**Hand-over after customer visit: inline SMT pick and place machine**

The customer assembles electronics in small batches and places parts by hand between a paste printer and a reflow oven. They want a floor-standing machine there that takes parts from tape and sets them on the boards. We plan 200 machines a year.

**Work**
- Boards 50 to 300 mm wide and up to 600 mm long, 0.6 to 2.5 mm thick.
- Parts from 0402 to 40 mm square, up to 20 g. Eight nozzles.
- Head travel at 0.9 m/s or more.
- At least 28 tapes of 8 mm on the operator's side, and a second bank of places at the rear for later.
- Spent tape must leave the machine without reaching the electrics.

**Fits into**
- Neighbouring conveyors carry boards 880 mm above the floor, with the fixed edge at the front. Board transfer and signals follow IPC-SMEMA-9851.
- The customer's pneumatic feeders: 15 mm wide, two 4 mm locating pins 120 mm apart (within 0.5 mm), 178 mm reels, and a clamp that hooks under an outer edge.
- The customer's 17-inch screen, VESA 75.
- A fork truck moves the machine from the front, with forks 100 mm wide at about 570 mm centres.

**Limits**
- 1.6 m along the line including the console, and 1.5 m deep with the front feeders loaded.
- Nothing above 2.1 m, with covers open or swinging.
- 400 kg with feeders and reels.
- 220 V single phase, 550 W. Air at 0.6 MPa.
- Indoor hall. Opening a cover or pressing a stop must halt all motion.

**Our shop**
We are a sheet-metal and machining shop. There is no budget for moulds, castings or press dies, and our longest milling travel is about 1,270 mm.

---

**1. What the brief loads onto the machine**

The head must reach the tapes, a camera and the whole board at 0.9 m/s. I aim for 1 m/s and 10 m/s². The head with eight nozzles is estimated at 6 kg and the beam that carries it at 13 kg. Turning screw and rotor add the effect of roughly 10 kg, so the harder axis needs about 30 × 10 = 300 N.

**2. The board stands still and the head moves**

A fixed head over a moving board loses. A 600 mm board would sweep 1.2 m of line, and a 300 mm wide one would sweep 600 mm between the feeder banks. It would also shake parts that sit only in paste. With the board clamped, the pick lines stand 440 mm apart, at y = ±220. The travels are 700 mm in x and 650 mm in y between buffers, and the controller keeps 15 mm inside them.

**3. One flat datum on a welded frame**

Castings are ruled out. Long machined faces on a welded frame would need large set-ups. Instead, 14 small pads are faced in one cut after welding, and a steel deck ground to 9.8 mm lies on them. Gantry posts and feeder banks are dowelled to the deck. The fork pockets pass through the frame 560 mm up.

**4. Ball screws, and why the long one is held at both ends**

- **Belt:** a 400 W servo gives 1.27 N m. On a 40 mm pulley that is 1.27 / 0.02 = 64 N, so a belt would need a gearbox.
- **Screw:** with 20 mm lead it gives 1.27 × 2π × 0.9 / 0.02 = 359 N, and 1 m/s at 3,000 rpm.
- **X whirling:** the 16 mm screw spans 834 mm between bearing centres. With one end only supported, its limit is 15.1e7 × 13.5 / 834² = 2,930 rpm, which is too low. A second angular-contact pair at the far end raises it to 21.9e7 × 13.5 / 834² = 4,250 rpm.
- **Growth:** the far pair slides in a plain bore, because the aluminium beam grows about 0.01 mm per kelvin more than the screw.
- **Y whirling:** 734 mm, fixed and supported, allows 3,780 rpm. One simple end bearing is enough.

**5. Y is driven from one side**

A second Y servo would need synchronising and space in the narrow left pillar. With the head at the far left, 10 m/s² racks the beam by (6 × 0.91 + 13 × 0.55) × 10 = 126 N m. If the drive side takes it all, its two size 15 blocks, 106 mm apart, see 1.2 kN each. That is well inside their dynamic rating of about 7.8 kN, but the far end will lag slightly.

The X beam is a milled 6061 channel, 62 × 58 mm, with the screw inside. The head's 60 N at mid-span bends it about 0.03 mm. At the right its walls stop short of the Y rail to make room for the motor, so the drive carriage reaches 160 mm in under the walled part.

**6. Nozzles at the pitch of the feeders**

The feeders alone would fit at about 16 mm. A 20 mm hollow-shaft motor on each nozzle needs 21 mm, so both nozzles and feeders take 21 mm and eight tapes can be picked in one dip.

- **Lift:** 28 mm steppers do not fit side by side at 21 mm, so they stand in two rows 32 mm apart. A 16-tooth pulley gives 32 mm a turn and 0.06 / 0.0051 = 11.8 N.
- **Power loss:** a return spring pulls with about 2.5 N at the top and 5 N at the bottom. The slide of some 0.14 kg leaves 1.1 N of that at the top for friction and the motor's detent; if tests show too little, the spring must be stronger. The motor can still overcome it.
- **Stroke:** 31 mm brings the tip 4 mm past the board's top. The nozzle's 5 mm cushion takes that up.
- **Turn:** 0.016 N m on a 40 mm, 20 g part (0.02 × 0.04² / 6 = 5.3e-6 kg m²) would give 3,000 rad/s², but the tip slips first: at a friction of 0.2 it turns the part with 1 × 0.2 × 0.003 = 0.0006 N m, half a turn in 0.33 s.
- **Hold:** a 5 mm bore at 60 kPa of vacuum holds 1.2 N against a weight of 0.2 N. At 10 m/s² another 0.2 N pushes sideways and needs a friction of 0.2. A steel tip may not give that, so heavy parts need gentler moves or a rubber tip.

**7. Where the board stops**

A long board centred in the machine would have its leading edge near x = 300, but nozzle 1 reaches only x = 201.5. The stop pin therefore parks the edge at x = 200. All eight nozzles share 523 mm, of which the clamp bars hold 516 mm. Longer boards are placed in two steps: the leading 516 mm first, then the belts move the board on and it is clamped again.

Three belt zones run between 12 mm rails. The front rail is fixed, and two lead screws set the rear one. A 20 mm cylinder gives 157 N at 0.5 MPa. It lifts a table that pushes up a bar hung on each rail, and the two bars press the board up under lips that reach 5 mm over its edges, within the standard's edge strip.

**8. Feeders and spent tape**

Each inner pin sits in a 4.02 mm hole. The outer pin sits in a slot with 1 mm of travel, which accepts the ±0.5 mm. There are 33 places, two of them taken by the upward camera. The rear bank gives four to a reject box 60 mm wide and eight to a tray for parts that are too large for 8 mm tape. The tray holds two rows of four 40 mm parts, at y = 228 and 270, at the height of the boards. Spent tape falls through a closed chute that narrows from 692 to 352 mm to pass between the fork pockets.

**9. Covers and stopping**

Two hinged hoods cover the work area, each on two 250 N gas springs. The rear springs are shorter, so that the rear hood stops clear of the open front one. Two stop buttons and two hood switches open one safety relay. The servos brake, and 0.1 s later their torque and the stepper supply are cut. The relay also drops a dump valve at once, which empties the air to feeders, table and stop pin. Double check valves then hold both cylinders where they are.

**10. Making, at 200 a year**

- **Frame:** sawn S235 tube, welded, with pads faced afterwards.
- **Panels, hoods, chutes:** DC01 sheet, mostly 1.5 mm, laser-cut and bent. No dies are needed, so outer corners are large bends plus four milled caps.
- **Gantry, head plate, rails, banks:** milled 6061. The conveyor rails are 1,269 mm long, the limit of the mill.
- **Nozzle holders:** turned brass.
- **Bought:** servos and drives, steppers, screws, guides, cylinders, valves, cameras, drag chains, computer, gas springs.

**11. Cables and hoses**

The head's leads rise in the right column to the Y chain, cross to the X chain on the beam, and end at the head. Two driver boards on the head keep 16 motor cables out of the chains. Each nozzle's air tube and motor lead hang in a loop that rolls with its stroke.

**12. Assembly and service**

1. Weld the frame, face the pads, coat it, fit the feet.
2. Slide in the electrical plate. Fit deck, tape chutes, posts, banks, part tray and camera.
3. Fit support table and conveyor.
4. Fit Y beams, carriages, X beam and screws. Each far end block goes on last and takes the screw's line.
5. Build the head, then lay the chains.
6. Lower the welded pillar and column over the frame. Add roof, panels, rear bank cover, hoods and console.
7. Load the feeders.

A hatch in the back of the column lets the Y servo, coupling and bearings out.

**13. Check against the brief**

| Target | Verdict |
|---|---|
| 1.6 m along the line | Met: 1,412 mm. The cabinet is 1,285; the screen overhangs it by 125 mm in front of the neighbour |
| 1.5 m deep | Met: 1,327 mm, from reels to rear stop button |
| 2.1 m high | Met: about 1,845 mm at the top of the hood's swing |
| 400 kg | Met by estimate with the front bank loaded: 359 kg, above the 320 kg I budgeted. Filling the rear bank adds 21 × 1.21 = 25 kg, and 384 kg is too close to call; to be weighed, and frame or deck lightened if over |
| Boards 50–300 × 600 mm | Size met; over 516 mm in two steps. Thickness: the bars rise to 882.5 mm, under lips at 883 mm, so a 0.6 mm board is gripped with only 0.1 mm to spare. Tolerances can eat that, so the bars need longer feet and slots: to be tested |
| 0402 to 40 mm, 20 g | Weight held by the large nozzle, grip at 10 m/s² not shown; accuracy and camera field to be tested. Large parts do not fit 8 mm tape, and no wider feeder is provided, so they come from the tray on the rear bank, eight of 40 mm at a filling. The large nozzles reach to y = 284, which takes in its rows at 228 and 270 but no third one; the outer row is lost if the guards shorten the travel to less than 270. Whether the mark cameras find parts that lie loose is to be tested |
| 0.9 m/s | Met: 1 m/s |
| 28 tapes and a rear bank | Met: 31, and 21 places left at the rear beside tray and reject box. Only nozzles 6 to 8 reach the rightmost place and only 1 to 5 the leftmost, so fine parts stay away from the right end and large ones from the left |
| 880 mm, SMEMA | Met: belts at 880 mm, two signal sockets |
| Feeders, screen, forks | Met. Feeder clamps hook under the bank's 6 mm lip. The fork pockets are 116 mm wide inside, at 570 mm centres. They leave 8 mm a side and take forks at 554 to 586 mm; pockets of 106 mm would leave only 3 mm a side. The chute passes them with 3 mm to spare, the nearest air tube with 13 mm |
| 550 W | To be tested as a mean; the buyer is to be asked whether it is a peak, which would cap the acceleration. The 24 V side takes up to 13.2 × 24 = 317 W; both servos at full power alone would exceed the limit, if only for the 0.1 s in which they speed up. The controller must add up the power that the drives report and accelerate more gently when the mean nears the limit, at some cost in pace |
| Spent tape | Kept from the electrics by closed chutes; nothing cuts the tape, so whether long strips run through the narrowing is to be tested |
| Halt on stop or open cover | Electric axes: designed in, stopping time to be tested. Air: designed in, since valves that only the computer halts would stay live; the safety relay drops their air, and check valves hold the cylinders. Table and stop pin move at 100 mm/s, so they run on 100 × 0.1 = 10 mm if the air takes 0.1 s to fall; how far they and the feeders really run on has to be tested |

**Weak spots:** guarding is missed at the feeders and at the board slots. These slots, 432 × 158 mm in each side, let an arm in to the gantry and need tunnels. The customer's rear bank starts empty, so a bolted sheet cover fences its window until feeders fill it. The window over the front bank stays open under the shut hood, and so will the rear one when its cover comes off. Both banks need a fixed guard between hood and feeders, with blanks for empty places. Feeders need a gap above them to lift out. A gap of 12 to 20 mm asks for 120 mm to whatever moves behind it (ISO 13857), and the gantry runs to about 20 mm. Its travel in y must therefore be shortened as well, and with it rails, screw and the home sensor's place; gap and travel are still to be set. One-sided Y drive may cost accuracy at the far left; the lag must be worked out from the stiffness of blocks and beam.

The model below still lacks these guards and tunnels, the shorter gantry travel and the clamp bars' longer feet and slots. All must be in it before it is released for building.

design.py (build123d, millimetres) builds the pieces and their assembly, and ends with product, the parts list, where each made piece names the folder of its shop programs. Part 1 of 6:

FILE: design.py
"""Inline SMT pick and place machine: ball-screw gantry, eight nozzles, three-zone conveyor, two feeder banks."""

import math
from collections import defaultdict
from contextlib import contextmanager
from functools import cache

from build123d import *


def row(count, pitch, middle=0):
    return [middle + pitch * (k - (count - 1) / 2) for k in range(count)]


def grid(us, vs):
    return [(u, v) for u in us for v in vs]


def both(half, middle=0):
    return (middle - half, middle + half)


# Threads and fits; every screw of gantry, head and conveyor goes in with medium threadlocker
PITCH = {2: 0.4, 2.5: 0.45, 3: 0.5, 4: 0.7, 5: 0.8, 6: 1, 8: 1.25, 16: 2}
CLEAR = {2: 2.4, 2.5: 2.9, 3: 3.4, 4: 4.5, 5: 5.5, 6: 6.6, 8: 9}
COUNTERBORE = {3: (6.2, 3.2), 4: (7.8, 4.5), 5: (9.5, 5.5), 6: (11, 6.5)}
DOWEL, DOWEL_LENGTH = 4, 12
DOWEL_TIGHT, DOWEL_FREE = DOWEL - 0.02, DOWEL + 0.02
DOWEL_SOCKET, DOWEL_SLIDE = DOWEL_LENGTH / 2 + 1, 1  # far-apart dowels meet one round hole, and slots that point to it
STUD_HOLE = {3: 2.98, 4: 3.98}
CLINCH_HOLE, STANDOFF_HOLE = {3: 4.2, 4: 5.4}, 4.2
RIVET_HOLE, RIVET_L = {4: 6.1, 6: 9.1}, {4: 10, 6: 15}
SENSOR_THREAD, SENSOR_PITCH, SENSOR_L = 5, 0.5, 20
LEAD_IN = 0.5
SHEET_EDGE_BREAK = (0.2, 0.5)  # on every laser-cut metal edge, by brushing the flat blank or by tumbling; the edges are drawn square
PANEL_HOLE = 22.4  # IEC 60947-5-1 cut-out for 22 mm devices
GROMMET_HOLE, GROMMET_WALL = 16, 2.5

# Cabinet: the bay between pillar and column is centred on MID
WIDTH, DEPTH, HEIGHT, SKIRT = 1285, 1060, 1370, 88
SIDE, FACE = WIDTH / 2, DEPTH / 2
MID, BAY = -40, 490
LINER, SKIN, SHEET, PLATE, THICK_PLATE = 1, 1.5, 2, 3, 5
EDGE_R, CORNER_R, RETURN = 12, 45, 22
PILLAR_BAND, COLUMN_BAND = SIDE - RETURN + MID - BAY, SIDE - RETURN - MID - BAY
PILLAR_X, COLUMN_X = MID - BAY - PILLAR_BAND / 2, MID + BAY + COLUMN_BAND / 2
PORTAL_Y, OPENING = 432.5, 425
PORTAL_RELIEF, PORTAL_RELIEF_Z = 8, (760, 1040)
SLOT_HALF, SLOT_Z = 216, (750, 908)
KNOCK_OUT_AT, KNOCK_OUT_W, KNOCK_OUT_H, KNOCK_OUT_SEAM = (120, 580), 100, 195, 1.2  # it hangs by its four corners
ROOF_HALF, ROOF_Y, ROOF_DROP = 480, 115, 25
ROOF_SCREWS = grid(both(455), both(80))
PANEL_HALF, PANEL_Z = 462, (130, 722)
PANEL_SCREWS = grid(both(436), (160, 695))
BANK_COVER_Z, BANK_COVER_SCREWS = (724, 1062), grid(both(448), (800, 1030))  # between the rear panel and the shut hood
STRIP_Z = (526, 596)
STRIP_STUDS = grid(row(4, 270), (560,))
SCOOP_HALF, SCOOP_Z, SCOOP_KNEE = 336, (431, 521), 2 * SKIN
FAN_AT, FAN_HOLES = (120, 330), 105
MAINS_AT, MAINS_HOLES, AIR_AT = (-380, 220), 40, (330, 220)
PANEL_EARTH, HOUSING_EARTH_Z, ROOF_EARTH, HOOD_EARTH = (-300, 300), 800, (245, -45), (245, -45)  # earth studs
REAR_VENTS = grid(row(9, 16, -180), row(2, 90, 330))
SMEMA_AT, SMEMA_HOLE, SMEMA_HOLES = grid(both(35), (220,)), 27.5, grid(both(14.3), both(14.3))  # IPC-SMEMA-9851 upstream and downstream, CPC shell 17
HATCH_Z, HATCH_OPENING, HATCH_COVER, HATCH_SCREWS = 945, (140, 170), (156, 214), grid(both(60), both(97))  # behind the Y servo

# Welded frame
LEG, LEG_WALL, RAIL_H, RAIL_WALL, TUBE_WALL = 80, 2, 40, 3, 2
LEG_X, LEG_Y = SIDE - SKIN - LEG / 2, 390
LEG_Z, FRAME_TOP = 104, 745
RAIL_Z = FRAME_TOP - RAIL_H
FOOT_PLATE_T, FOOT_STUD = 15, 16
CROSS_HALF, BEARER_HALF, SIDE_RAIL_HALF = LEG_X - LEG / 2, LEG_Y - LEG / 2, 470
CROSS_HOLES_X, CROSS_HOLES_Y = row(4, 320), 398
FORK_X, FORK_Z, FORK_W, FORK_H = both(285), 560, 120, 60
UPRIGHT, UPRIGHT_Y, HEAD_RAIL_Z = 30, (-365, 445), 1230
UPRIGHT_X = SIDE - SKIN - UPRIGHT / 2
SIDE_SCREW_Z, UPRIGHT_SCREW_Z = 735, 985
SIDE_SCREWS_LOW = grid((-457, UPRIGHT_Y[0], -235, 235, UPRIGHT_Y[1]), (SIDE_SCREW_Z,))
SIDE_SCREWS_HIGH = grid((UPRIGHT_Y[0], sum(UPRIGHT_Y) / 2, UPRIGHT_Y[1]), (HEAD_RAIL_Z,))
TAB_W, TAB_FOOT, TAB_H, TAB_HOLE_Z = 30, 15, 22, 12
SIDE_TAB, PORTAL_TAB = (476, FRAME_TOP + TAB_HOLE_Z), (-443, FRAME_TOP + TAB_HOLE_Z)
SIDE_SCREWS = SIDE_SCREWS_LOW + SIDE_SCREWS_HIGH + grid(UPRIGHT_Y, (UPRIGHT_SCREW_Z,)) + [SIDE_TAB]

# The datum: the deck lies on pads that are faced in one cut after welding, and its top is ground; both are masked where they bear
DECK_X, DECK_HALF, DECK_T, DECK_STOCK = (-580, 505), 410, 9.8, 10
PAD_SIZE, PAD_T, PAD_STOCK, PAD_HOLE = (50, 32), 5.2, 6, 14
LEFT_PADS_X = (LEG - PAD_SIZE[1]) / 2 - 2 * TUBE_WALL - LEG_X
DECK_UNDER = FRAME_TOP + PAD_T
DECK = DECK_UNDER + DECK_T
DECK_EARTH, PORT_HOLE, PORT_BORE = (390, 130), 20, 4

# Hoods, about their hinge axis, as they lie when shut
HINGE_Y, HINGE_Z = -120, 1380
HOOD_OPEN = {"front hood": 124, "rear hood": 104}  # shorter gas springs stop the rear hood 30 mm clear of the open front one
HOOD_HALF, HOOD_TOP, HOOD_FRONT, HOOD_BACK, HOOD_END, HOOD_R = 422, 4, -312, -7, -314, 80
HOOD_BAND, HOOD_STEP, CHEEK_DEPTH = 265, 12, 13
WINDOW_Z, WINDOW_W, WINDOW_H, WINDOW_T = -182, 450, 172, 3
WINDOW_STUDS = grid(row(4, 144), both(77, WINDOW_Z))
HANDLE_HOLES = grid(both(45), (-286,))
HINGE_X, HINGE_HALF, HINGE_HOLES = both(325), 38, row(3, 24)
HINGE_FIXED_Y, HINGE_MOVING_Y = 30, -32
STRUT_TOP, STRUT_FOOT, STRUT_X = (-48, -10), (-195, -40), 408  # both pins lie in line with the hinge when the hood is shut
STRUT_TUBE, STRUT_EYE_X, STRUT_BRACKET_X = 125, 400, 426
STRUTS = {"front hood": ("Gas spring", 85), "rear hood": ("Short gas spring", 70)}  # piece, stroke
HOOD_REST_Y, HOOD_SWITCH_X, HOOD_SWITCH_Z, HOOD_SWITCH_D = -345, 404, (1335, 1380), 12

# Console, on the front of the column
STOP_AT, BUTTON_AT, ISOLATOR_AT = (498, 1135), (498, 1083), (548, 634)
REAR_STOP_AT = (564, 1157)  # on the back of the column, for whoever works at the rear bank
ISOLATOR_BOX, ISOLATOR_DEPTH = 80, 25
USB_AT, USB_PORTS, USB_HOLES = (589, 1111), row(4, 17), both(42)
ARM_AT, ARM_HOLES = (510, 1272), [(-23, 19), (-19, -23), (23, -19)]
MONITOR_AT, MONITOR_W, MONITOR_H, MONITOR_OUT = (570, 1349), 395, 230, 92
VESA = grid(both(37.5), both(37.5))  # VESA 75
TRAY_AT, TRAY_W, TRAY_D, TRAY_SLOPE = (567, 1012), 340, 146, 11
TRAY_FLANGE, TRAY_SCREWS = 50, grid((-85, -25, 35), (-38,))
MOUSE_BOX_X, MOUSE_BOX_D, MOUSE_BOX_FLOOR = (-115, 88), 125, -122
TOWER_AT = (-578, 430)

# Profile rail guides: rail width, height, screw, pitch, counterbore depth; block width, top, underside, length, hole spacing along and across, thread depth
GUIDES = {
    15: ((15, 12.5, 4, 60, 5.3), (34, 24, 4.5, 57, 26, 26, 6)),
    12: ((12, 8, 3, 25, 4.5), (27, 13, 3, 35, 15, 20, 4)),
    7: ((7, 4.8, 2, 15, 2.3), (17, 8, 1.5, 31, 13, 12, 2.5)),
}
BLOCK_HOLES = {size: grid(both(block[4] / 2), both(block[5] / 2)) for size, (_, block) in GUIDES.items()}
BLOCK_TOP = {size: block[1] for size, (_, block) in GUIDES.items()}
BLOCK_HALF = {size: block[3] / 2 for size, (_, block) in GUIDES.items()}
RAIL_SEAT = {size: rail[1] - rail[4] for size, (rail, _) in GUIDES.items()}
SHOULDER, BUMPER, BUMPER_SEAT = 1.5, 20, 6
# X and Y end at their buffers, which give 4 mm at full speed, with 8 mm or more left at the nuts; the controller keeps 15 mm inside them

# Ball screw drive of X and Y, along its own x from the bearing face of the motor mount
SCREW_D, SCREW_LEAD, AXIS_H = 16, 20, 32
MOUNT_L, MOUNT_HALF, MOUNT_FLOOR, MOUNT_WINDOW = 78, 30, 11, (20, 68)
MOUNT_SCREWS, MOUNT_DOWELS = grid((32, 56), both(10)), [(44, -10), (44, 10)]
SERVO_PILOT, SERVO_HOLES = 50, grid(both(24.75), both(24.75))  # 60 mm servo flange, bolt circle 70
FIXED_BEARING, END_BEARING = (12, 28, 8), (10, 26, 8)
RETAINER_T, RETAINER_GAP, RETAINER_HOLES = 4, 0.2, grid(both(16), both(16))
SPACER_L, LOCK_NUT_L, COUPLING_X = 5, 8, 34
LOCK_THREAD = (2 * FIXED_BEARING[2] + 2, COUPLING_X - 3)  # from the screw's shoulder
END_BLOCK_T, END_SCREWS, END_SENSOR_X, END_SENSOR_Z = 14, grid((-23,), both(10)), -19.5, 21
X_END_BLOCK_T, X_END_SCREWS = 17, grid((-37,), both(10))  # the long X screw has a back-to-back pair at its far end too
NUT_D, NUT_L, NUT_FLANGE, NUT_HOLES = 28, 32, 10, grid(both(9.5), both(16.5))

# Y axis
NOZZLE_Y, Y_LIMITS = -175, (-351, 299)
Y_RAILS_X = (-545, 445)
POST_Y, POST_T, POST_HALF, POST_FOOT, POST_FOOT_T, POST_H = 315, 50, 40, 72, 16, 171
POST_SCREWS, POST_TOP_SCREWS = grid((0,), both(60)), grid(both(16), both(15))
Y_BEAM_HALF, Y_BEAM_H = 427, 35
Y_BEAM_Z = DECK + POST_H
Y_SEAT = Y_BEAM_Z + Y_BEAM_H
Y_BLOCKS = (-27, 79)
Y_RAIL_HALF = Y_LIMITS[1] + Y_BLOCKS[1] + BLOCK_HALF[15]
Y_RAIL_HOLES = row(14, GUIDES[15][0][3])
Y_MOUNT, Y_SPAN, Y_NUT = 334, 722, -13
Y_AXIS_X, Y_AXIS_Z = POST_T / 2 + AXIS_H, Y_BEAM_Z + Y_BEAM_H / 2
CARRIAGE_Z, CARRIAGE_T, CARRIAGE_HALF, CARRIAGE_NECK = Y_SEAT + BLOCK_TOP[15], 14, 40, 22
GUIDE_SCREWS, DRIVE_SCREWS, CARRIAGE_DOWELS = grid(both(32), (67, 93)), grid(both(32), (58, 100)), grid(both(32), (80,))
CARRIAGE_ARM, ARM_SCREWS = 160, grid((-148, -96), (70, 93))  # the drive carriage reaches in under the walled part of the beam
Y_NUT_SCREWS = grid(both(14, Y_AXIS_X), (Y_NUT + NUT_L / 2,))

# X axis; y counts from the nozzle row
HEAD_X, X_LIMITS = -250, (-410, 290)
BEAM_Z, BEAM_FLOOR, BEAM_WEB, BEAM_H = CARRIAGE_Z + CARRIAGE_T, 8, 14, 58
BEAM_Y, BEAM_CHANNEL = (48, 110), (60, 100)
BEAM_X = (Y_RAILS_X[0] - CARRIAGE_HALF, Y_RAILS_X[1] + CARRIAGE_HALF)
BEAM_WALLS, BEAM_WEB_X = (BEAM_X[0], 363), -438  # the floor is as thick as BEAM_WEB between the screw's supports
X_RAILS_Z, X_BLOCKS = both(17, BEAM_Z + BEAM_H / 2), both(35)
X_RAIL_ENDS = (X_LIMITS[0] + X_BLOCKS[0] - BLOCK_HALF[12], X_LIMITS[1] + X_BLOCKS[1] + BLOCK_HALF[12])
X_RAIL_MID = sum(X_RAIL_ENDS) / 2
X_RAIL_HOLES = row(32, GUIDES[12][0][3])
X_BUMPERS = (X_RAIL_ENDS[0] - BUMPER / 2, X_RAIL_ENDS[1] + BUMPER / 2)
X_MOUNT, X_SPAN, X_AXIS_Y, X_AXIS_Z = 368, 818, 80, BEAM_Z + BEAM_FLOOR + AXIS_H
X_TRAY_X, X_TRAY_FRONT, X_TRAY_Z, X_TRAY_LIP = (-485, 398), 42, 1080, 8.5
CLIPS_X, CLIP_Y, CLIP_W = row(5, 120, 70), (44, 72), 16  # they hold the leads that run along the tray
X_TRAY_SCREWS = grid(row(5, 200, X_RAIL_MID), (1052,))
RISER_X, RISER_Y, RISER_SCREWS = 397, (56, 92), grid((378,), (65, 83))

# Drag chains: pitch, height, width, bend radius, links; the fixed pin, and the moving pin from the head or nozzle row
CHAINS = {"X": (32, 22, 30, 64, 19), "Y": (40, 32, 50, 84, 15)}
CHAIN_TIGHTEST = {"X": 60, "Y": 75}  # the radius at which the links meet their stops; each chain is laid a little wider
CHAIN_END, CHAIN_COMB, CHAIN_FLOOR, CHAIN_END_HOLES = 34, 10, 2, grid((27,), both(5))
X_CHAIN_Y, X_CHAIN_FIXED, X_CHAIN_MOVING = 93, -110, -45
Y_CHAIN_X, Y_CHAIN_FIXED, Y_CHAIN_MOVING = 435, 31, 58
Y_TRAY_Y, Y_TRAY_HALF, Y_TRAY_Z, Y_TRAY_WALL = (-390, 425), 30, 1087, 32
Y_TRAY_SCREWS_Z = (1066, 1050)
X_CHAIN_SHELF = X_TRAY_Z + 2 * CHAINS["X"][3]
Y_CHAIN_SHELF = Y_TRAY_Z + 2 * CHAINS["Y"][3]

# Head
NOZZLES, NOZZLE_PITCH, Z_STROKE, TIP_Z = 8, 21, 31, 910  # the tips go 4 mm below tape and board, which their cushions take up
NOZZLES_X = row(NOZZLES, NOZZLE_PITCH)
HEAD_HALF, HEAD_Z, HEAD_BACK, HEAD_T = 92, (945, X_CHAIN_SHELF - PLATE), BEAM_Y[0] - BLOCK_TOP[12], 8
HEAD_FRONT = HEAD_BACK - HEAD_T
HEAD_SLOT, HEAD_SLOT_Z = 78, 1192
X_NUT_SCREWS = grid(both(10.5), (1069.5,))
Z_BLOCK_Z, Z_RAIL_HOLES = 1009, row(4, GUIDES[7][0][3])
Z_RAIL_HALF, Z_RAIL_Z = BLOCK_HALF[7] + Z_STROKE / 2, Z_BLOCK_Z - Z_STROKE / 2
Z_SEAT_ROOM = 0.2  # each rail is screwed down against the left flank of its groove, and each bracket with its left lip against the block; the room is on the right
Z_GROOVE_W, Z_GROOVE_DEPTH = GUIDES[7][0][0] + Z_SEAT_ROOM, 1
Z_GROOVES = grid([x + Z_SEAT_ROOM / 2 for x in NOZZLES_X], (Z_RAIL_Z,))
Z_LIPS_X, Z_LIP_H, Z_LIP_HALF = both((GUIDES[7][1][0] + Z_SEAT_ROOM) / 2, Z_SEAT_ROOM / 2), 2, 11
Z_RAIL_SEAT = HEAD_FRONT + Z_GROOVE_DEPTH
STOP_BAR_W, STOP_BAR_T, STOP_BAR_HOLES = 8, 6, row(3, 63)
STOP_BARS_Z = both(Z_RAIL_HALF + STOP_BAR_W / 2, Z_RAIL_Z)
BRACKET_HALF, BRACKET_SEAT, BRACKET_PAD, BRACKET_T = 10, Z_RAIL_SEAT - BLOCK_TOP[7], 3, 5
BRACKET_BACK = BRACKET_SEAT - BRACKET_PAD
BRACKET_FRONT = BRACKET_BACK - BRACKET_T
R_MOTOR_Z, BRACKET_FOOT, FINGER_X = 951, 4, 3.5
R_PILOT, R_HOLES, R_MOTOR_L, R_SHAFT = 15, grid(both(8), both(8)), 30, 15  # NEMA 8
SWIVEL_PORT = (-18, 1)  # y and height of its mouth, which looks down
LOOP_Y, LOOP_Z = -44, 951  # the far leg and the bottom of each nozzle's hanging tube
HOLDER_D, HOLDER_L, HOLDER_Z, HOLDER_SCREWS, HOLDER_BORE = 12, 22, 924, (4, 18), 5.02
SEAL_D, SEAL_W, SEALS_Z = 6.6, 1.5, both(2.7, HOLDER_L / 2)  # O-rings 5 x 1 on nozzle and shaft, squeezed 20 %
NOZZLE_TIPS = {"Fine nozzle": (0.7, 0.35), "Small nozzle": (1.4, 0.9), "Medium nozzle": (3.5, 2.2), "Large nozzle": (7.5, 5)}  # outside, bore
IDLER_Z, IDLER_SLEEVE, Z_MOTORS_Z = 1046, 10, (1130, 1162)
Z_PILOT, Z_HOLES, Z_MOTOR_L = 22, grid(both(11.5), both(11.5)), 40  # NEMA 11
Z_TAKE_UP, Z_SLOT = 1.5, 3  # each motor slides in slots to tension its belt
PULLEY_D, PULLEY_SCREW, BELT_PITCH, BELT_T, BELT_W = 9.7, 7.2, 2, 1, 6  # GT2
Z_TEETH, Z_BELT_Y = 16, 21.8
CLAMP_X, CLAMP_Z, CLAMP_BACK, CLAMP_SCREWS = (-1, 9), (1086, 1100), 25.5, grid((2,), both(2.75, 1093))
CLAMP_SLIT, TOOTH_D, TOOTH_DEPTH, CLAMP_TEETH = 0.8, 1.2, 6.9, grid((4.7,), row(6, BELT_PITCH, sum(CLAMP_Z) / 2))
SPRING_Y, SPRING_Z, SPRING_D, SPRING_WIRE, SPRING_FREE, SPRING_COILS = 6, (1018, 1108), 4.5, 0.5, 59, 100
Z_SENSOR = (2, 1093)
MARK_CAMERA, PART_CAMERA = 29, 38.8
MARK_CAMERAS_X, MARK_CAMERA_Z, CAMERA_HOLES = both(73), 973, grid(both(10), both(8))
MARK_SCREWS, MARK_CABLES = grid(both(63), both(8, MARK_CAMERA_Z)), grid(both(86.5), (MARK_CAMERA_Z,))
PILLARS, PILLAR_L = grid(both(87.5), (1036, 1188)), 40
CARRIER_Y, CARRIER_Z = HEAD_FRONT - PILLAR_L, (1010, 1194)
EJECTOR_Z, EJECTOR_D, EJECTOR_H, EJECTOR_SEAT, EJECTOR_HOLES = 1028, 26, 36, 16, both(63)
HEAD_BOARDS_Z = (1082, 1151)
SHELF_X, SHELF_SCREWS = (-82, -51), grid((-75, -58), (HEAD_BACK - HEAD_T / 2,))
COVER_FRONT, COVER_Z, COVER_R = -55, (933, 1207), 30
COVER_SCREWS = grid((HEAD_BACK - HEAD_T / 2,), (955, 1100))
FACE_HALF, FACE_Z, FACE_STUDS = 76, 957, grid(both(60), (972, 1130))
VENTS, VENT_W, VENT_Z, VENT_BACK = row(9, 15), 4, 1150, -12

# Circuit boards
PCB_T, STANDOFF_L, NYLON_T, PLUG_H = 2, 8, 0.5, 6
DRIVER_W, DRIVER_H, DRIVER_CHANNELS = 176, 64, row(8, 19.5)
DRIVER_HOLES, BUS_PLUGS, MOTOR_PLUG_Y, SENSOR_PLUG_Y = grid(both(83.5), both(27.5)), grid(both(76), (10,)), -27, 26
LIGHT_HALF, LIGHT_Y, LIGHT_BORE, LIGHT_HOLES, LIGHT_PLUG = 22, (-38, 22), 20, grid(both(14), (-30,)), (0, -30)

# Conveyor
BELT_Z, FRONT_EDGE, BOARD_W, BOARD_LIMITS, BOARD_PLAY = 880, -150, 100, (50, 300), 0.6
REAR_EDGE = FRONT_EDGE + BOARD_W + BOARD_PLAY
# IPC-SMEMA-9851: the belts run out to the cabinet's skin, the rails have a 3 mm lead-in, and the track takes a strip of 5 mm at each edge; 20 mm are free under the rest of the board
# The rails are as long as the mill's travel, and end 8 mm inside the skin
TRACK_HALF, TRACK_T, TRACK_Z, LEDGE, EDGE_STRIP = 634.5, 12, (822, 883), 3, 5
FLARE_L, FLARE_W, FLARE_H = 6, 3, 7
EDGE_BELT_W, EDGE_BELT_T, EDGE_BELT_GAP, ROLLER_D, ROLLER_W, ROLLER_SLEEVE, DRIVE_D = 3, 1, 0.2, 16, 4.2, 2.9, 24
ROLLER_Z, DRIVE_Z = BELT_Z - EDGE_BELT_T - ROLLER_D / 2, 846
LAST_ROLLER = TRACK_HALF - 4
ZONES = {"entry": (-362, -LAST_ROLLER), "middle": (-340, 340), "exit": (362, LAST_ROLLER)}  # idle end, driven end
END_DRIVE = LAST_ROLLER - 18
DRIVES_X = {"entry": -END_DRIVE, "middle": 332, "exit": END_DRIVE}  # the middle motors stand to the right of the tape guides
DRIVE_PULLEY_L, DRIVE_TRACK, DRIVE_BOSS = 12, 4, 26
STEPPER_PILOT, STEPPER_HOLES, STEPPER_L = 22, grid(both(15.5), both(15.5)), 34  # NEMA 17
LIPS_X, LIP_HOLES, LIP_L, LIP_RAMP, LIP_ANGLE = row(6, 118), both(12), 46, 8, 20
FEET_X, FOOT_HALF, FOOT_T, FOOT_BASE, FOOT_REACH, FOOT_TOP, REAR_FOOT_Y = both(470), 34, 12, 11, 38, 856, 190
FOOT_SCREWS, TRACK_SCREWS = grid(both(27), (-28,)), grid(both(12), (846,))
WIDTH_Z, WIDTH_LEAD, FLANGE_HOLES, WIDTH_NUT_HOLES = 806, 4, both(18.5), both(8)
SADDLE_HALF, SADDLE_FOOT, SADDLE_BLOCK = 20, 6.5, -17
WIDTH_RAIL_Y = tuple(FRONT_EDGE + w + BOARD_PLAY + TRACK_T + SADDLE_BLOCK + s * BLOCK_HALF[12] for w, s in zip(BOARD_LIMITS, (-1, 1)))
WIDTH_RAIL_HOLES = row(11, GUIDES[12][0][3], sum(WIDTH_RAIL_Y) / 2)
WIDTH_STOPS = grid([x + 10 for x in FEET_X], (WIDTH_RAIL_Y[0] - 5, WIDTH_RAIL_Y[1] + 5))
WIDTH_SENSOR_Z, WIDTH_SENSOR_L = 833, 30  # each saddle has its own motor and its own home at the widest setting
WIDTH_SENSOR_Y = FRONT_EDGE + BOARD_LIMITS[1] + BOARD_PLAY + TRACK_T + FOOT_T + 0.5
SENSORS_X, SENSOR_Z, SENSOR_D, SENSOR_HOLES, SENSOR_PORT_Y = (-545, 170, 545), 853, 14, both(6), -128
# The pin parks a board where every nozzle reaches it; the longest boards are placed in two steps, and the belts move them on in between
STOP_PIN, STOP_PIN_D, STOP_TOP, STOP_STROKE = (202, -130), 4, 857, 30
STOP_BODY, STOP_FOOT, STOP_BASE, STOP_HOLES, STOP_PORT = 65, 5, (32, 18), grid(both(12), (0,)), 12
STOP_TUBES_X = 165  # they rise to the left of the fork pocket

# Board clamp: the table lifts a bar beside each belt, and the bars press a board of 0.6 to 2.5 mm under the lips
TABLE_X, TABLE_Y, TABLE_Z, TABLE_T, LIFT_STROKE = 250, 149, 779, 6, 25
TABLE_POSTS, TABLE_GRID = grid(both(125), both(100)), grid(row(9, 50), row(6, 50))
TABLE_WINDOW_ROOM, TABLE_PORT = 2, (SENSORS_X[1], STOP_PIN[1])  # round the stop cylinder's foot, and for the middle board sensor's lead
BAR_HALF, BAR_Y, BAR_Z, BAR_LIFT, BAR_FEET = 316, EDGE_STRIP - SKIN / 2, (819, BELT_Z - 1), 3.5, both(200)
BAR_GUIDES = [(-250, 848), (0, 830), (250, 848)]
BAR_FOOT_Z = TABLE_Z + TABLE_T + LIFT_STROKE - BAR_LIFT
GUIDE_D, GUIDE_NECK, GUIDE_COLLAR, GUIDE_L = 10, 6, EDGE_STRIP - SKIN - 0.1, EDGE_STRIP + 0.1
SUPPORT_PINS, SUPPORT_D, SUPPORT_L, SPIGOT_D, SPIGOT_L = grid((50, 150), (-125,)), 8, BAR_Z[1] - BAR_FOOT_Z, 4.4, 5.5
GUIDE_POST_D, GUIDE_POST_L = 10, 72
LIFT_HOLES, LIFT_BODY, LIFT_SEAT, LIFT_PORT = grid(both(12.75), both(12.75)), 44.5, 37.5, 11
BUSH_SEAT, BUSH_HOLES = 19.02, grid(both(14.5), (0,))
PANEL_L, PANEL_T, PANEL_X = 200, 1.6, -470  # the board being worked on
BOARD_RUN = STOP_PIN[0] - STOP_PIN_D / 2 - PANEL_L / 2 - PANEL_X

# Where one lead each goes down through a sealing grommet in the deck; those of the right end go past its edge
FRONT_PORTS, REAR_PORTS = grid((-540, 370), (-185,)), grid((-540, 385), (60,))
SENSOR_PORTS, WIDTH_PORTS = grid(SENSORS_X[:2], (SENSOR_PORT_Y,)), [(-415, -184), (-540, 222)]
DECK_PORTS, PAST_DECK = FRONT_PORTS + REAR_PORTS + SENSOR_PORTS + WIDTH_PORTS, 530

# Feeder banks, about the middle of the bay
SLOTS_X, CAMERA_SLOTS = row(33, NOZZLE_PITCH), (25, 26)
BANK_HALF, BANK_Y, BANK_T = 371, (-384, -200), 15
BANK_TOP = DECK + BANK_T
FEEDER_PINS, FEEDER_PIN_L, PICK_Y, PICK_Z = (-225, -345), 8, -220, TRACK_Z[1]
FEEDER_HOLES, FEEDER_SLOTS = (grid(SLOTS_X, (y,)) for y in FEEDER_PINS)  # the inner pin places a feeder, and the outer one only aims it
FEEDER_SLOT_DEPTH = FEEDER_PIN_L + 0.5
BANK_SCREWS, BANK_DOWELS = grid(both(359), (-365, -220)), grid(both(359), (-292,))
BANK_WINDOW_X, BANK_WINDOW_Y = 347, (-335, -165.5)  # in the deck, for the feeder valves and the tape chute
BANK_LIP, BANK_UNDERCUT = 6, 13  # the feeders' latches hook under the outer edge
VALVES_Y, MANIFOLD_HOLES = (-262, -216), grid(row(3, 15 * NOZZLE_PITCH, NOZZLE_PITCH / 2), (-235,))
REEL_AT, REEL_D, REEL_W = (-452, 62), 178, 11
CAMERA_X, CAMERA_Y = sum(SLOTS_X[k] for k in CAMERA_SLOTS) / 2, -224
HOUSING_W, HOUSING_H, HOUSING_WALL, HOUSING_Y = 45, 70, 3, (-146, 24)
HOUSING_SCREWS, HOUSING_ACCESS, HOUSING_PORT, HOUSING_CAMERA_Z = grid((0,), (-60, -132)), 9, (0, -95), 21
REJECT_Y, REJECT_HALF = -72, 76  # on the rear bank, in the place of a camera
REJECT_SCREWS = [(x, y - REJECT_Y) for x, y in HOUSING_SCREWS]
PART_TRAY_X, PART_TRAY_HALF, PART_TRAY_Y = sum(SLOTS_X[8:16]) / 8, 86, (-294, -203)  # on the rear bank, in eight feeder places
PART_TRAY_SCREWS = grid(both(63), (-305,))

# Spent tape: a guide turns it down at the feeders' noses, and a closed chute takes it between the fork pockets to the scoop in the panel
TAPE_WALL_Y, TAPE_KNEE_Z, TAPE_LIP, TAPE_FOOT_Y, TAPE_SCREWS = -169, 865, 23, -143, grid(row(4, 210), (-152,))
CHUTE_Y, CHUTE_SLOPE, CHUTE_L, CHUTE_D, CHUTE_KNEE = -167, 53, 298, 27, 40
CHUTE_HALF = (BANK_WINDOW_X - 1, 176)  # at the top and at the mouth
CHUTE_SKEW = CHUTE_D / math.tan(math.radians(CHUTE_SLOPE))

# Electrical plate and its units: length, width and height of the case, and its places
GEAR_X, GEAR_Z = both(550), LEG_Z + RAIL_H + SHEET
CASES = {
    "Computer": ((200, 140, 55), [(-30, -240)]),
    "Servo drive": ((140, 42, 150), [(340, -280), (340, -200)]),
    "Power supply": ((215, 115, 30), [(-20, -50), (-20, 100)]),
    "Mains filter": ((70, 50, 35), [(40, 290)]),
    "Air regulator": ((50, 45, 110), [(-110, 300)]),
    "Valve pair": ((70, 40, 45), [(200, -80)]),
    "Dump valve": ((50, 45, 60), [(-210, 300)]),
}
CASE_EAR = 8
DIN_AT, DIN_L, DIN_HOLES, DIN_H = (290, 290), 300, both(140), 7.5  # EN 60715 top-hat rail
DIN_UNITS = {"Breaker": (-100, 36, 68), "Contactor": (-40, 45, 80), "Safety relay": (20, 22.5, 100), "Terminal block": (90, 62, 42)}
BASE_BOARD_AT, EARTH_AT, LUG_T, LUG_L, WASHER_T = (340, 60), (460, 200), 0.8, 17, 0.5
RISER_EARTH = (74, 1180)


# ---------------------------------------------------------------- Features
# A feature runs along "x", "y" or "z" over a span; its points are (y, z), (x, z) or (x, y).

CUT = Mode.SUBTRACT
AXES = {"x": Vector(1, 0, 0), "y": Vector(0, 1, 0), "z": Vector(0, 0, 1)}
CENTRE = [(0, 0)]


def across(axis, level):
    return {"x": Plane.YZ.offset(level), "y": Plane.XZ.offset(-level), "z": Plane.XY.offset(level)}[axis]


def spot(axis, level, point):
    u, v = point
    return Vector({"x": (level, u, v), "y": (u, level, v), "z": (u, v, level)}[axis])


def facing(way, level, point=(0, 0)):
    """A place whose z points along way, such as "-y"."""
    return Location(Plane(spot(way[1], level, point), z_dir=AXES[way[1]] * int(way[0] + "1")))


def shifted(points, by):
    return [(u + du, v + dv) for du, dv in by for u, v in points]


def swapped(points):
    return [(v, u) for u, v in points]


def push(sketch, axis, span, mode):
    extrude(sketch.sketch, span[1] - span[0], dir=AXES[axis], mode=mode)


def outline(plane, corners):
    """A sketch through corners (u, v) or (u, v, radius)."""
    with BuildSketch(plane) as sketch:
        Polygon(*[corner[:2] for corner in corners], align=None)
        for u, v, radius in sorted((c for c in corners if len(c) > 2), key=lambda c: c[2]):
            fillet(sketch.vertices().sort_by_distance((u, v, 0))[0], radius)
    return sketch


def prism(axis, span, corners, mode=Mode.ADD):
    push(outline(across(axis, span[0]), corners), axis, span, mode)


def pads(axis, span, size, points=CENTRE, radius=0, mode=Mode.ADD):
    with BuildSketch(across(axis, span[0])) as sketch:
        with Locations(*points):
            RectangleRounded(*size, radius) if radius else Rectangle(*size)
    push(sketch, axis, span, mode)


def block(xs, ys, zs, mode=Mode.ADD):
    pads("z", zs, (abs(xs[1] - xs[0]), abs(ys[1] - ys[0])), [(sum(xs) / 2, sum(ys) / 2)], mode=mode)


def rods(axis, span, d, points=CENTRE, mode=Mode.ADD):
    with BuildSketch(across(axis, span[0])) as sketch:
        with Locations(*points):
            Circle(d / 2)
    push(sketch, axis, span, mode)


def holes(axis, span, d, points=CENTRE):
    rods(axis, span, d, points, CUT)


def slots(axis, span, width, travel, points, turn=90):
    """Slots that run along the second coordinate, or with turn=0 along the first."""
    with BuildSketch(across(axis, span[0])) as sketch:
        with Locations(*points):
            SlotCenterToCenter(travel, width, rotation=turn)
    push(sketch, axis, span, CUT)


def hexagon(axis, span, flats, mode=Mode.ADD):
    with BuildSketch(across(axis, span[0])) as sketch:
        RegularPolygon(flats / 2, 6, major_radius=False)
    push(sketch, axis, span, mode)


def turned(profile, axis=Axis.Z):
    """Revolves corners (radius, z) about z, or (x, radius) about x."""
    revolve(outline(Plane.XZ, profile).sketch, axis)


def counterbored(axis, span, size, points):
    """Screw holes from span[0], where the heads sink in, through to span[1]."""
    d, depth = COUNTERBORE[size]
    holes(axis, span, CLEAR[size], points)
    holes(axis, (span[0], span[0] + math.copysign(depth, span[1] - span[0])), d, points)


def blind(way, level, d, depth, points):
    """Tapped or reamed holes in the face that looks along way; the pilot runs on and ends in the drill's point."""
    core, run_on = (d - PITCH[d], 3 * PITCH[d]) if d in PITCH else (round(d - 0.2, 1), 1.5)
    tip = core / 2 * math.tan(math.radians(20))
    with BuildPart() as tool:
        turned([(0, 0), (d / 2, 0), (d / 2, -depth), (core / 2, -depth), (core / 2, -depth - run_on), (0, -depth - run_on - tip)])
    add([facing(way, level, point) * tool.part for point in points], mode=CUT)


def lead_in(way, level, d, points=CENTRE):
    with BuildPart() as tool:
        turned([(0, 0), (d / 2 + LEAD_IN, 0), (d / 2, -LEAD_IN), (0, -LEAD_IN)])
    add([facing(way, level, point) * tool.part for point in points], mode=CUT)


def folded(axis, span, line, t):
    """Bent sheet with one face on line and its thickness to the left (negative: right); a corner may give its inside radius."""
    ways = [(Vector(b[:2]) - Vector(a[:2])).normalized() for a, b in zip(line, line[1:])]
    near, far = [], []
    for corner, before, after in zip(line, [ways[0], *ways], [*ways, ways[-1]]):
        mitre = Vector(corner[:2]) + AXES["z"].cross(before + after) * (t / (1 + before.dot(after)))
        turn, inside = before.cross(after).Z * t, corner[2] if len(corner) > 2 else abs(t)
        radii = ((), ()) if abs(turn) < 1e-9 else ((inside + abs(t),), (inside,))[:: 1 if turn > 0 else -1]
        near.append((*corner[:2], *radii[0]))
        far.append((mitre.X, mitre.Y, *radii[1]))
    prism(axis, span, near + far[::-1])


def tube(axis, span, size, wall):
    pads(axis, span, size, radius=2 * wall)
    pads(axis, span, (size[0] - 2 * wall, size[1] - 2 * wall), radius=wall, mode=CUT)


def belt(wheels, width, t):
    """An endless belt round wheels (x, z, d), centred on y = 0."""
    for grow, mode in ((t, Mode.ADD), (0, CUT)):
        tangents = []
        for (x0, z0, d0), (x1, z1, d1) in zip(wheels, wheels[1:] + wheels[:1]):
            angle = math.atan2(z1 - z0, x1 - x0) - math.acos((d0 - d1) / 2 / math.hypot(x1 - x0, z1 - z0))
            out = Vector(math.cos(angle), math.sin(angle))
            tangents.append((Vector(x0, z0) + out * (d0 / 2 + grow), Vector(x1, z1) + out * (d1 / 2 + grow)))
        with BuildSketch(across("y", -width / 2)) as sketch:
            with BuildLine():
                for (start, end), (onward, _) in zip(tangents, tangents[1:] + tangents[:1]):
                    Line(start, end)
                    TangentArc(end, onward, tangent=end - start)
            make_face()
        push(sketch, "y", both(width / 2), mode)


# ---------------------------------------------------------------- Frame


@cache
def make_leg():
    with BuildPart() as leg:
        tube("z", (0, RAIL_Z - LEG_Z), (LEG, LEG), LEG_WALL)
    return leg.part


@cache
def make_foot_plate():
    with BuildPart() as plate:
        pads("z", (-FOOT_PLATE_T, 0), (LEG, LEG), radius=2 * LEG_WALL)
        holes("z", (-FOOT_PLATE_T, 0), FOOT_STUD)
    return plate.part


@cache
def make_cross_rail():
    with BuildPart() as rail:
        tube("x", both(CROSS_HALF), (LEG, RAIL_H), RAIL_WALL)
        holes("z", (0, RAIL_H), RIVET_HOLE[6], grid(CROSS_HOLES_X, (LEG_Y - CROSS_HOLES_Y,)))
    return rail.part


@cache
def make_side_rail():
    with BuildPart() as rail:
        tube("y", both(SIDE_RAIL_HALF), (LEG, RAIL_H), TUBE_WALL)
        holes("x", (-LEG, 0), RIVET_HOLE[4], shifted(SIDE_SCREWS_LOW, [(0, -RAIL_Z - RAIL_H / 2)]))
    return rail.part


@cache
def make_bearer():
    with BuildPart() as bearer:
        tube("y", both(BEARER_HALF), (RAIL_H, RAIL_H), TUBE_WALL)
    return bearer.part


@cache
def make_fork_bearer():
    with BuildPart() as bearer:
        tube("x", both(CROSS_HALF), (RAIL_H, RAIL_H), TUBE_WALL)
    return bearer.part


@cache
def make_fork_pocket():
    with BuildPart() as pocket:
        tube("y", both(LEG_Y + LEG / 2), (FORK_W, FORK_H), TUBE_WALL)
    return pocket.part


@cache
def make_upright():
    with BuildPart() as upright:
        tube("z", (0, HEAD_RAIL_Z - UPRIGHT / 2 - FRAME_TOP), (UPRIGHT, UPRIGHT), TUBE_WALL)
        holes("x", (-UPRIGHT, 0), RIVET_HOLE[4], [(0, UPRIGHT_SCREW_Z - FRAME_TOP)])
        holes("x", (0, UPRIGHT), RIVET_HOLE[4], [(0, z - FRAME_TOP) for z in Y_TRAY_SCREWS_Z])
    return upright.part


@cache
def make_head_rail():
    with BuildPart() as rail:
        tube("y", (UPRIGHT_Y[0] - UPRIGHT / 2, UPRIGHT_Y[1] + UPRIGHT / 2), (UPRIGHT, UPRIGHT), TUBE_WALL)
        holes("x", (-UPRIGHT, 0), RIVET_HOLE[4], shifted(SIDE_SCREWS_HIGH, [(0, -HEAD_RAIL_Z)]))
    return rail.part


@cache
def make_panel_tab():
    """Stands on the frame and takes a screw of a side panel or portal, which lies against y = 0."""
    with BuildPart() as tab:
        folded("x", both(TAB_W / 2), [(0, TAB_H), (0, 0), (TAB_FOOT, 0)], SHEET)
        holes("y", (0, SHEET), RIVET_HOLE[4], [(0, TAB_HOLE_Z)])
    return tab.part


@cache
def make_deck_pad():
    with BuildPart() as pad:
        pads("z", (0, PAD_T), PAD_SIZE, radius=3)
        holes("z", (0, PAD_T), PAD_HOLE)
    return pad.part


def on_both_banks(points):
    return [(MID + side * x, side * y) for side in (1, -1) for x, y in points]


def foot_places():
    """The conveyor's feet: x, the y of the inner face, and 1 at the front or -1 at the rear."""
    return [(x, y, side) for y, side in ((FRONT_EDGE - TRACK_T, 1), (REAR_FOOT_Y, -1)) for x in FEET_X]


POSTS = grid(Y_RAILS_X, both(POST_Y))


@cache
def make_deck():
    through = (0, DECK_T)
    with BuildPart() as deck:
        pads("z", through, (DECK_X[1] - DECK_X[0], 2 * DECK_HALF), [(sum(DECK_X) / 2, 0)], radius=10)
        pads("z", through, (2 * BANK_WINDOW_X, BANK_WINDOW_Y[1] - BANK_WINDOW_Y[0]), on_both_banks([(0, sum(BANK_WINDOW_Y) / 2)]), 1, CUT)
        holes("z", through, PORT_HOLE, DECK_PORTS)
        holes("z", through, STOP_PORT, [STOP_PIN])
        holes("z", through, LIFT_PORT)
        holes("z", through, CLEAR[6], grid(CROSS_HOLES_X, both(CROSS_HOLES_Y)))
        holes("z", through, 8, shifted(POST_SCREWS, POSTS))
        holes("z", through, 6, on_both_banks(BANK_SCREWS) + WIDTH_STOPS)
        holes("z", through, DOWEL_TIGHT, on_both_banks(BANK_DOWELS) + POSTS)
        holes("z", through, 5, [(x + u, y + side * v) for x, y, side in foot_places() for u, v in FOOT_SCREWS] + LIFT_HOLES)
        holes("z", through, 3, grid(FEET_X, WIDTH_RAIL_HOLES))
        holes("z", through, BUSH_SEAT, TABLE_POSTS)
        holes("z", through, 4, shifted(BUSH_HOLES, TABLE_POSTS) + shifted(STOP_HOLES, [STOP_PIN]) + on_both_banks(TAPE_SCREWS) + [DECK_EARTH])
    return deck.part


def case_holes(name):
    return grid(both(CASES[name][0][0] / 2 + CASE_EAR), (0,))


GEAR_NUTS = [p for name, (_, at) in CASES.items() for p in shifted(case_holes(name), at)] + shifted(grid(DIN_HOLES, (0,)), [DIN_AT])


@cache
def make_gear_plate():
    through = (-SHEET, 0)
    with BuildPart() as plate:
        folded("y", both(DECK_HALF), [(GEAR_X[0], 28), (GEAR_X[0], 0), (GEAR_X[1], 0), (GEAR_X[1], 28)], -SHEET)
        holes("z", through, CLEAR[6], grid(CROSS_HOLES_X, both(CROSS_HOLES_Y)))
        holes("z", through, CLINCH_HOLE[4], GEAR_NUTS)
        holes("z", through, STUD_HOLE[4], [EARTH_AT])
        holes("z", through, STANDOFF_HOLE, shifted(DRIVER_HOLES, [BASE_BOARD_AT]))
    return plate.part


# ---------------------------------------------------------------- Cabinet; heights count from the floor


@cache
def make_side_panel():
    r, through = EDGE_R - SKIN, (0, SKIN)
    with BuildPart() as panel:
        folded("z", (SKIRT, HEIGHT - CORNER_R), [(RETURN, -FACE), (0, -FACE, r), (0, FACE, r), (RETURN, FACE)], -SKIN)
        folded("y", both(FACE - CORNER_R), [(0, HEIGHT - CORNER_R), (0, HEIGHT, r), (RETURN, HEIGHT)], -SKIN)
        pads("x", through, (2 * SLOT_HALF, SLOT_Z[1] - SLOT_Z[0]), [(0, sum(SLOT_Z) / 2)], 4, CUT)
        pads("x", through, (KNOCK_OUT_SEAM, KNOCK_OUT_H - 6), shifted(grid(both(KNOCK_OUT_W / 2), (0,)), [KNOCK_OUT_AT]), mode=CUT)
        pads("x", through, (KNOCK_OUT_W - 6, KNOCK_OUT_SEAM), shifted(grid((0,), both(KNOCK_OUT_H / 2)), [KNOCK_OUT_AT]), mode=CUT)
        holes("x", through, CLEAR[4], SIDE_SCREWS)
    return panel.part


@cache
def make_corner_cap():
    """Fills the corner between two returns of a side panel; it is hollowed from behind."""
    wall, floor = 3, 4
    with BuildPart() as cap:
        revolve(outline(Plane.XZ, [(0, 0), (CORNER_R, 0), (CORNER_R, RETURN, EDGE_R), (0, RETURN)]).sketch, Axis.Z, 90)
        with BuildSketch() as hollow:
            Circle(CORNER_R - 2 * wall)
            with Locations((wall, wall)):
                Rectangle(CORNER_R, CORNER_R, align=Align.MIN, mode=Mode.INTERSECT)
            fillet(hollow.vertices(), 6)
        extrude(amount=RETURN - floor, mode=CUT)
    return cap.part


def band(span, front, t):
    """Runs up the front of the cabinet, round its top corner and on to the middle of the roof."""
    folded("x", span, [(-front, SKIRT), (-front, HEIGHT, CORNER_R - t), (0, HEIGHT)], -t)


@cache
def make_pillar_band():
    with BuildPart() as strip:
        band(both(PILLAR_BAND / 2), FACE, SKIN)
    return strip.part


@cache
def make_tower_band():
    with BuildPart() as strip:
        band(both(PILLAR_BAND / 2), FACE, SKIN)
        holes("z", (HEIGHT - SKIN, HEIGHT), PANEL_HOLE, [(PILLAR_X - TOWER_AT[0], -TOWER_AT[1])])
        holes("y", (-FACE, -FACE + SKIN), STUD_HOLE[4], [(0, HOUSING_EARTH_Z)])
    return strip.part


@cache
def make_column_band():
    through, hatch = (-FACE, -FACE + SKIN), [(0, HATCH_Z)]
    with BuildPart() as strip:
        band(both(COLUMN_BAND / 2), FACE, SKIN)
        pads("y", through, HATCH_OPENING, hatch, 6, CUT)
        holes("y", through, CLINCH_HOLE[4], shifted(HATCH_SCREWS, hatch))
        holes("y", through, PANEL_HOLE, [(COLUMN_X - REAR_STOP_AT[0], REAR_STOP_AT[1])])
    return strip.part


@cache
def make_service_hatch():
    """The Y servo, its coupling and its bearings come out backward through the opening that this covers."""
    with BuildPart() as hatch:
        pads("y", (0, SKIN), HATCH_COVER, radius=6)
        pads("y", (0, SKIN), (100, 6), grid((0,), row(8, 16)), 2.5, CUT)
        holes("y", (0, SKIN), CLEAR[4], HATCH_SCREWS)
    return hatch.part


CONSOLE_NUTS = shifted(ARM_HOLES, [ARM_AT]) + shifted(TRAY_SCREWS, [TRAY_AT])
MONITOR_PORT = (ARM_AT[0] + 62, ARM_AT[1] - 62)

@cache
def make_console_band():
    through, own = (-FACE, -FACE + SKIN), [(-COLUMN_X, 0)]
    with BuildPart() as strip:
        band(both(COLUMN_BAND / 2), FACE, SKIN)
        holes("y", through, PANEL_HOLE, shifted([STOP_AT, BUTTON_AT], own))
        holes("y", through, CLINCH_HOLE[4], shifted(CONSOLE_NUTS, own))
        holes("y", through, STUD_HOLE[4], [(0, HOUSING_EARTH_Z)])
        holes("y", through, GROMMET_HOLE, shifted([MONITOR_PORT], own))
        holes("y", through, CLEAR[3], shifted(shifted(grid((0,), USB_HOLES), [USB_AT]), own))
        pads("y", through, (15, 8), shifted(shifted(grid((0,), USB_PORTS), [USB_AT]), own), 1, CUT)
        pads("y", through, (ISOLATOR_BOX, ISOLATOR_BOX), shifted([ISOLATOR_AT], own), 2, CUT)
    return strip.part


@cache
def make_pillar_cheek():
    inner, outer, top = SHEET - PORTAL_Y, SKIN - FACE, HEIGHT - SKIN
    with BuildPart() as cheek:
        prism("x", both(SKIN / 2), [(outer, SKIRT), (inner, SKIRT), (inner, top - 68), (inner + 50, top - 18), (inner + 50, top), (outer, top, CORNER_R - SKIN)])
    return cheek.part


@cache
def make_left_portal():
    through = (-PORTAL_Y, -PORTAL_Y + SHEET)
    with BuildPart() as portal:
        band((-BAY, -OPENING), PORTAL_Y, SHEET)
        block((-OPENING - PORTAL_RELIEF, -OPENING), through, PORTAL_RELIEF_Z, CUT)
        holes("y", through, RIVET_HOLE[4], [p for p in PANEL_SCREWS + BANK_COVER_SCREWS if p[0] < 0])
        holes("y", through, CLEAR[4], [PORTAL_TAB])
        holes("z", (HEIGHT - SHEET, HEIGHT), RIVET_HOLE[4], ROOF_SCREWS[:1])
    return portal.part


@cache
def make_right_portal():
    with BuildPart() as portal:
        mirror(make_left_portal(), Plane.YZ)
    return portal.part


@cache
def make_strut_bracket():
    """Hangs under the portal; its origin is the gas spring's pin."""
    top = HEIGHT - SHEET - HINGE_Z - STRUT_FOOT[1]
    with BuildPart() as bracket:
        folded("y", both(15), [(0, -14), (0, top), (32, top)], -THICK_PLATE)
        holes("x", (0, THICK_PLATE), 5)
    return bracket.part


@cache
def make_hood_rest():
    with BuildPart() as rest:
        pads("z", (-PLATE, 0), (66, 26), [(-1, 0)], radius=4)
        holes("z", (-PLATE, 0), HOOD_SWITCH_D + 0.5, [(HOOD_SWITCH_X - OPENING, 0)])
    return rest.part


def on_both_hoods(points):
    return [(side * x, side * y) for side in (1, -1) for x, y in points]


@cache
def make_roof():
    through, flange = (0, SHEET), OPENING - 10
    with BuildPart() as roof:
        folded("x", both(flange), [(-ROOF_Y, -ROOF_DROP), (-ROOF_Y, SHEET), (ROOF_Y, SHEET), (ROOF_Y, -ROOF_DROP)], -SHEET)
        pads("z", through, (2 * ROOF_HALF, 2 * ROOF_Y - 30), radius=6)
        holes("z", through, CLEAR[4], ROOF_SCREWS + on_both_hoods(shifted(grid(HINGE_HOLES, (HINGE_Y + HINGE_FIXED_Y,)), grid(HINGE_X, (0,)))))
        holes("z", through, STUD_HOLE[4], on_both_hoods([ROOF_EARTH]))
    return roof.part


def fork_windows(span):
    pads("y", span, (FORK_W - 2 * TUBE_WALL, FORK_H - 2 * TUBE_WALL), grid(FORK_X, (FORK_Z,)), 2, CUT)


def lower_panel():
    pads("y", (-SKIN, 0), (2 * PANEL_HALF, PANEL_Z[1] - PANEL_Z[0]), [(0, sum(PANEL_Z) / 2)], radius=3)
    holes("y", (-SKIN, 0), CLEAR[4], PANEL_SCREWS)
    holes("y", (-SKIN, 0), STUD_HOLE[4], [PANEL_EARTH])
    pads("y", (-SKIN, 0), (2 * SCOOP_HALF, SCOOP_Z[1] - SCOOP_Z[0]), [(0, sum(SCOOP_Z) / 2)], 2, CUT)
    fork_windows((-SKIN, 0))


@cache
def make_front_panel():
    with BuildPart() as panel:
        lower_panel()
        holes("y", (-SKIN, 0), CLEAR[3], STRIP_STUDS)
    return panel.part


@cache
def make_rear_panel():
    through = (-SKIN, 0)
    with BuildPart() as panel:
        lower_panel()
        pads("y", through, (6, 80), REAR_VENTS, 2.5, CUT)
        pads("y", through, (6, 90), shifted(grid(row(9, 10), (0,)), [FAN_AT]), 2.5, CUT)
        holes("y", through, CLEAR[4], shifted(grid(both(FAN_HOLES / 2), both(FAN_HOLES / 2)), [FAN_AT]))
        pads("y", through, (28, 20.5), [MAINS_AT], 2, CUT)  # IEC 60320 C14
        holes("y", through, CLEAR[3], shifted(grid(both(MAINS_HOLES / 2), (0,)), [MAINS_AT]))
        holes("y", through, PANEL_HOLE, [AIR_AT])
        holes("y", through, SMEMA_HOLE, SMEMA_AT)
        holes("y", through, CLEAR[3], shifted(SMEMA_HOLES, SMEMA_AT))
    return panel.part


@cache
def make_bank_cover():
    """Fences the rear bank's window until feeders fill it; two of its holes clear the heads of the portals' own screws."""
    low, high = BANK_COVER_Z
    with BuildPart() as cover:
        pads("y", (-SKIN, 0), (2 * PANEL_HALF, high - low), [(0, (low + high) / 2)], radius=3)
        holes("y", (-SKIN, 0), CLEAR[4], BANK_COVER_SCREWS)
        holes("y", (-SKIN, 0), 9, grid(both(PORTAL_TAB[0]), (PORTAL_TAB[1],)))
    return cover.part


@cache
def make_cross_strip():
    with BuildPart() as strip:
        pads("y", (-SKIN, 0), (2 * PANEL_HALF, STRIP_Z[1] - STRIP_Z[0]), [(0, sum(STRIP_Z) / 2)], radius=2)
        fork_windows((-SKIN, 0))
        holes("y", (-SKIN, 0), STUD_HOLE[3], STRIP_STUDS)
    return strip.part


@cache
def make_scoop():
    """The spent tape slides out over it; it is drawn with its floor level, and stands at 45 degrees."""
    rise, out, knee = (SCOOP_Z[1] - SCOOP_Z[0]) / math.sqrt(2), SCOOP_HALF + SKIN, SCOOP_KNEE
    with BuildPart() as scoop:
        folded("y", (0, 2 * rise), [(-out, rise + knee), (-out, 0), (out, 0), (out, rise + knee)], SKIN)
        prism("x", both(out), [(0, 0), (2 * rise, 0), (2 * rise, knee), (rise, rise + knee), (0, knee)], Mode.INTERSECT)
    return scoop.part


@cache
def make_scoop_lid():
    """Shuts the scoop off from the electrics, but for a notch that the chute's mouth fills"""
    out, back, mouth, near = SCOOP_HALF + SKIN, SCOOP_Z[1] - SCOOP_Z[0] + SCOOP_KNEE, CHUTE_HALF[1] + 1, 50
    with BuildPart() as lid:
        prism("z", (0, SKIN), [(-out, 0), (out, 0), (out, back, 2), (mouth, back, 2), (mouth, near, 1), (-mouth, near, 1), (-mouth, back, 2), (-out, back, 2)])
    return lid.part


@cache
def make_tape_guide():
    line = [(TAPE_FOOT_Y, 0), (TAPE_WALL_Y, 0), (TAPE_WALL_Y, TAPE_KNEE_Z - DECK), (TAPE_WALL_Y - TAPE_LIP, TAPE_KNEE_Z + TAPE_LIP - DECK)]
    with BuildPart() as guide:
        folded("x", both(BANK_WINDOW_X), line, -SKIN)
        holes("z", (0, SKIN), CLEAR[4], TAPE_SCREWS)
    return guide.part


def chute_edge(top, end):
    """The right edge of the chute, which is drawn lying flat, from y = top down to its mouth."""
    wide, narrow = CHUTE_HALF
    return [(wide, top), (wide, -CHUTE_KNEE), (narrow, CHUTE_KNEE - CHUTE_L - CHUTE_SKEW), (narrow, end)]


def chute_sheet(span, top, end):
    edge = chute_edge(top, end)
    prism("z", span, edge + [(-x, y) for x, y in edge[::-1]])


@cache
def make_chute_floor():
    """It hangs on the deck by its flange."""
    reach, tilt = Vector(TAPE_FOOT_Y - CHUTE_Y, 0).rotate(Axis.Z, -CHUTE_SLOPE), Rot(-CHUTE_SLOPE, 0, 0)
    with BuildPart() as floor:
        chute_sheet((-LINER, 0), -10, -CHUTE_L)
        folded("x", both(CHUTE_HALF[0]), [(-10, 0), (0, 0), (reach.X, reach.Y)], -LINER)
        with Locations(*[tilt * Pos(x, y - CHUTE_Y, 0) for x, y in TAPE_SCREWS]):
            Hole(CLEAR[4] / 2, 2 * LINER)
    return floor.part


@cache
def make_chute_lid():
    with BuildPart() as lid:
        chute_sheet((0, LINER), -CHUTE_SKEW - 3, -CHUTE_L - CHUTE_SKEW)
    return lid.part


@cache
def make_chute_side():
    """Both its ends are level in the machine; turned end for end it is the left side too."""
    end, trim = -CHUTE_L - CHUTE_SKEW, 2
    with BuildPart() as side:
        folded("z", (0, CHUTE_D), chute_edge(0, end), -LINER)
        prism("x", (0, CHUTE_HALF[0]), [(-trim, 0), (-CHUTE_SKEW - trim, CHUTE_D), (end + trim, CHUTE_D), (trim - CHUTE_L, 0)], Mode.INTERSECT)
    return side.part


@cache
def make_isolator_box():
    out, flat = ISOLATOR_BOX / 2 + SKIN, ISOLATOR_BOX / 2 - SKIN - 0.5
    walls = [(-out, 0), (-out, ISOLATOR_DEPTH), (out, ISOLATOR_DEPTH), (out, 0)]
    with BuildPart() as box:
        folded("z", both(flat), walls, -SKIN)
        folded("x", both(flat), [(depth, u) for u, depth in walls], SKIN)
        holes("y", (0, ISOLATOR_DEPTH), PANEL_HOLE)
    return box.part


def tray_drop(out):
    return -out * math.tan(math.radians(TRAY_SLOPE))


@cache
def make_keyboard_tray():
    lip = Vector(0, 14).rotate(Axis.Z, TRAY_SLOPE)
    front = (-TRAY_D, tray_drop(TRAY_D))
    with BuildPart() as tray:
        folded("x", both(TRAY_W / 2), [(0, -TRAY_FLANGE), (0, 0), front, (front[0] + lip.X, front[1] + lip.Y)], SHEET)
        holes("y", (-SHEET, 0), CLEAR[4], TRAY_SCREWS)
    return tray.part
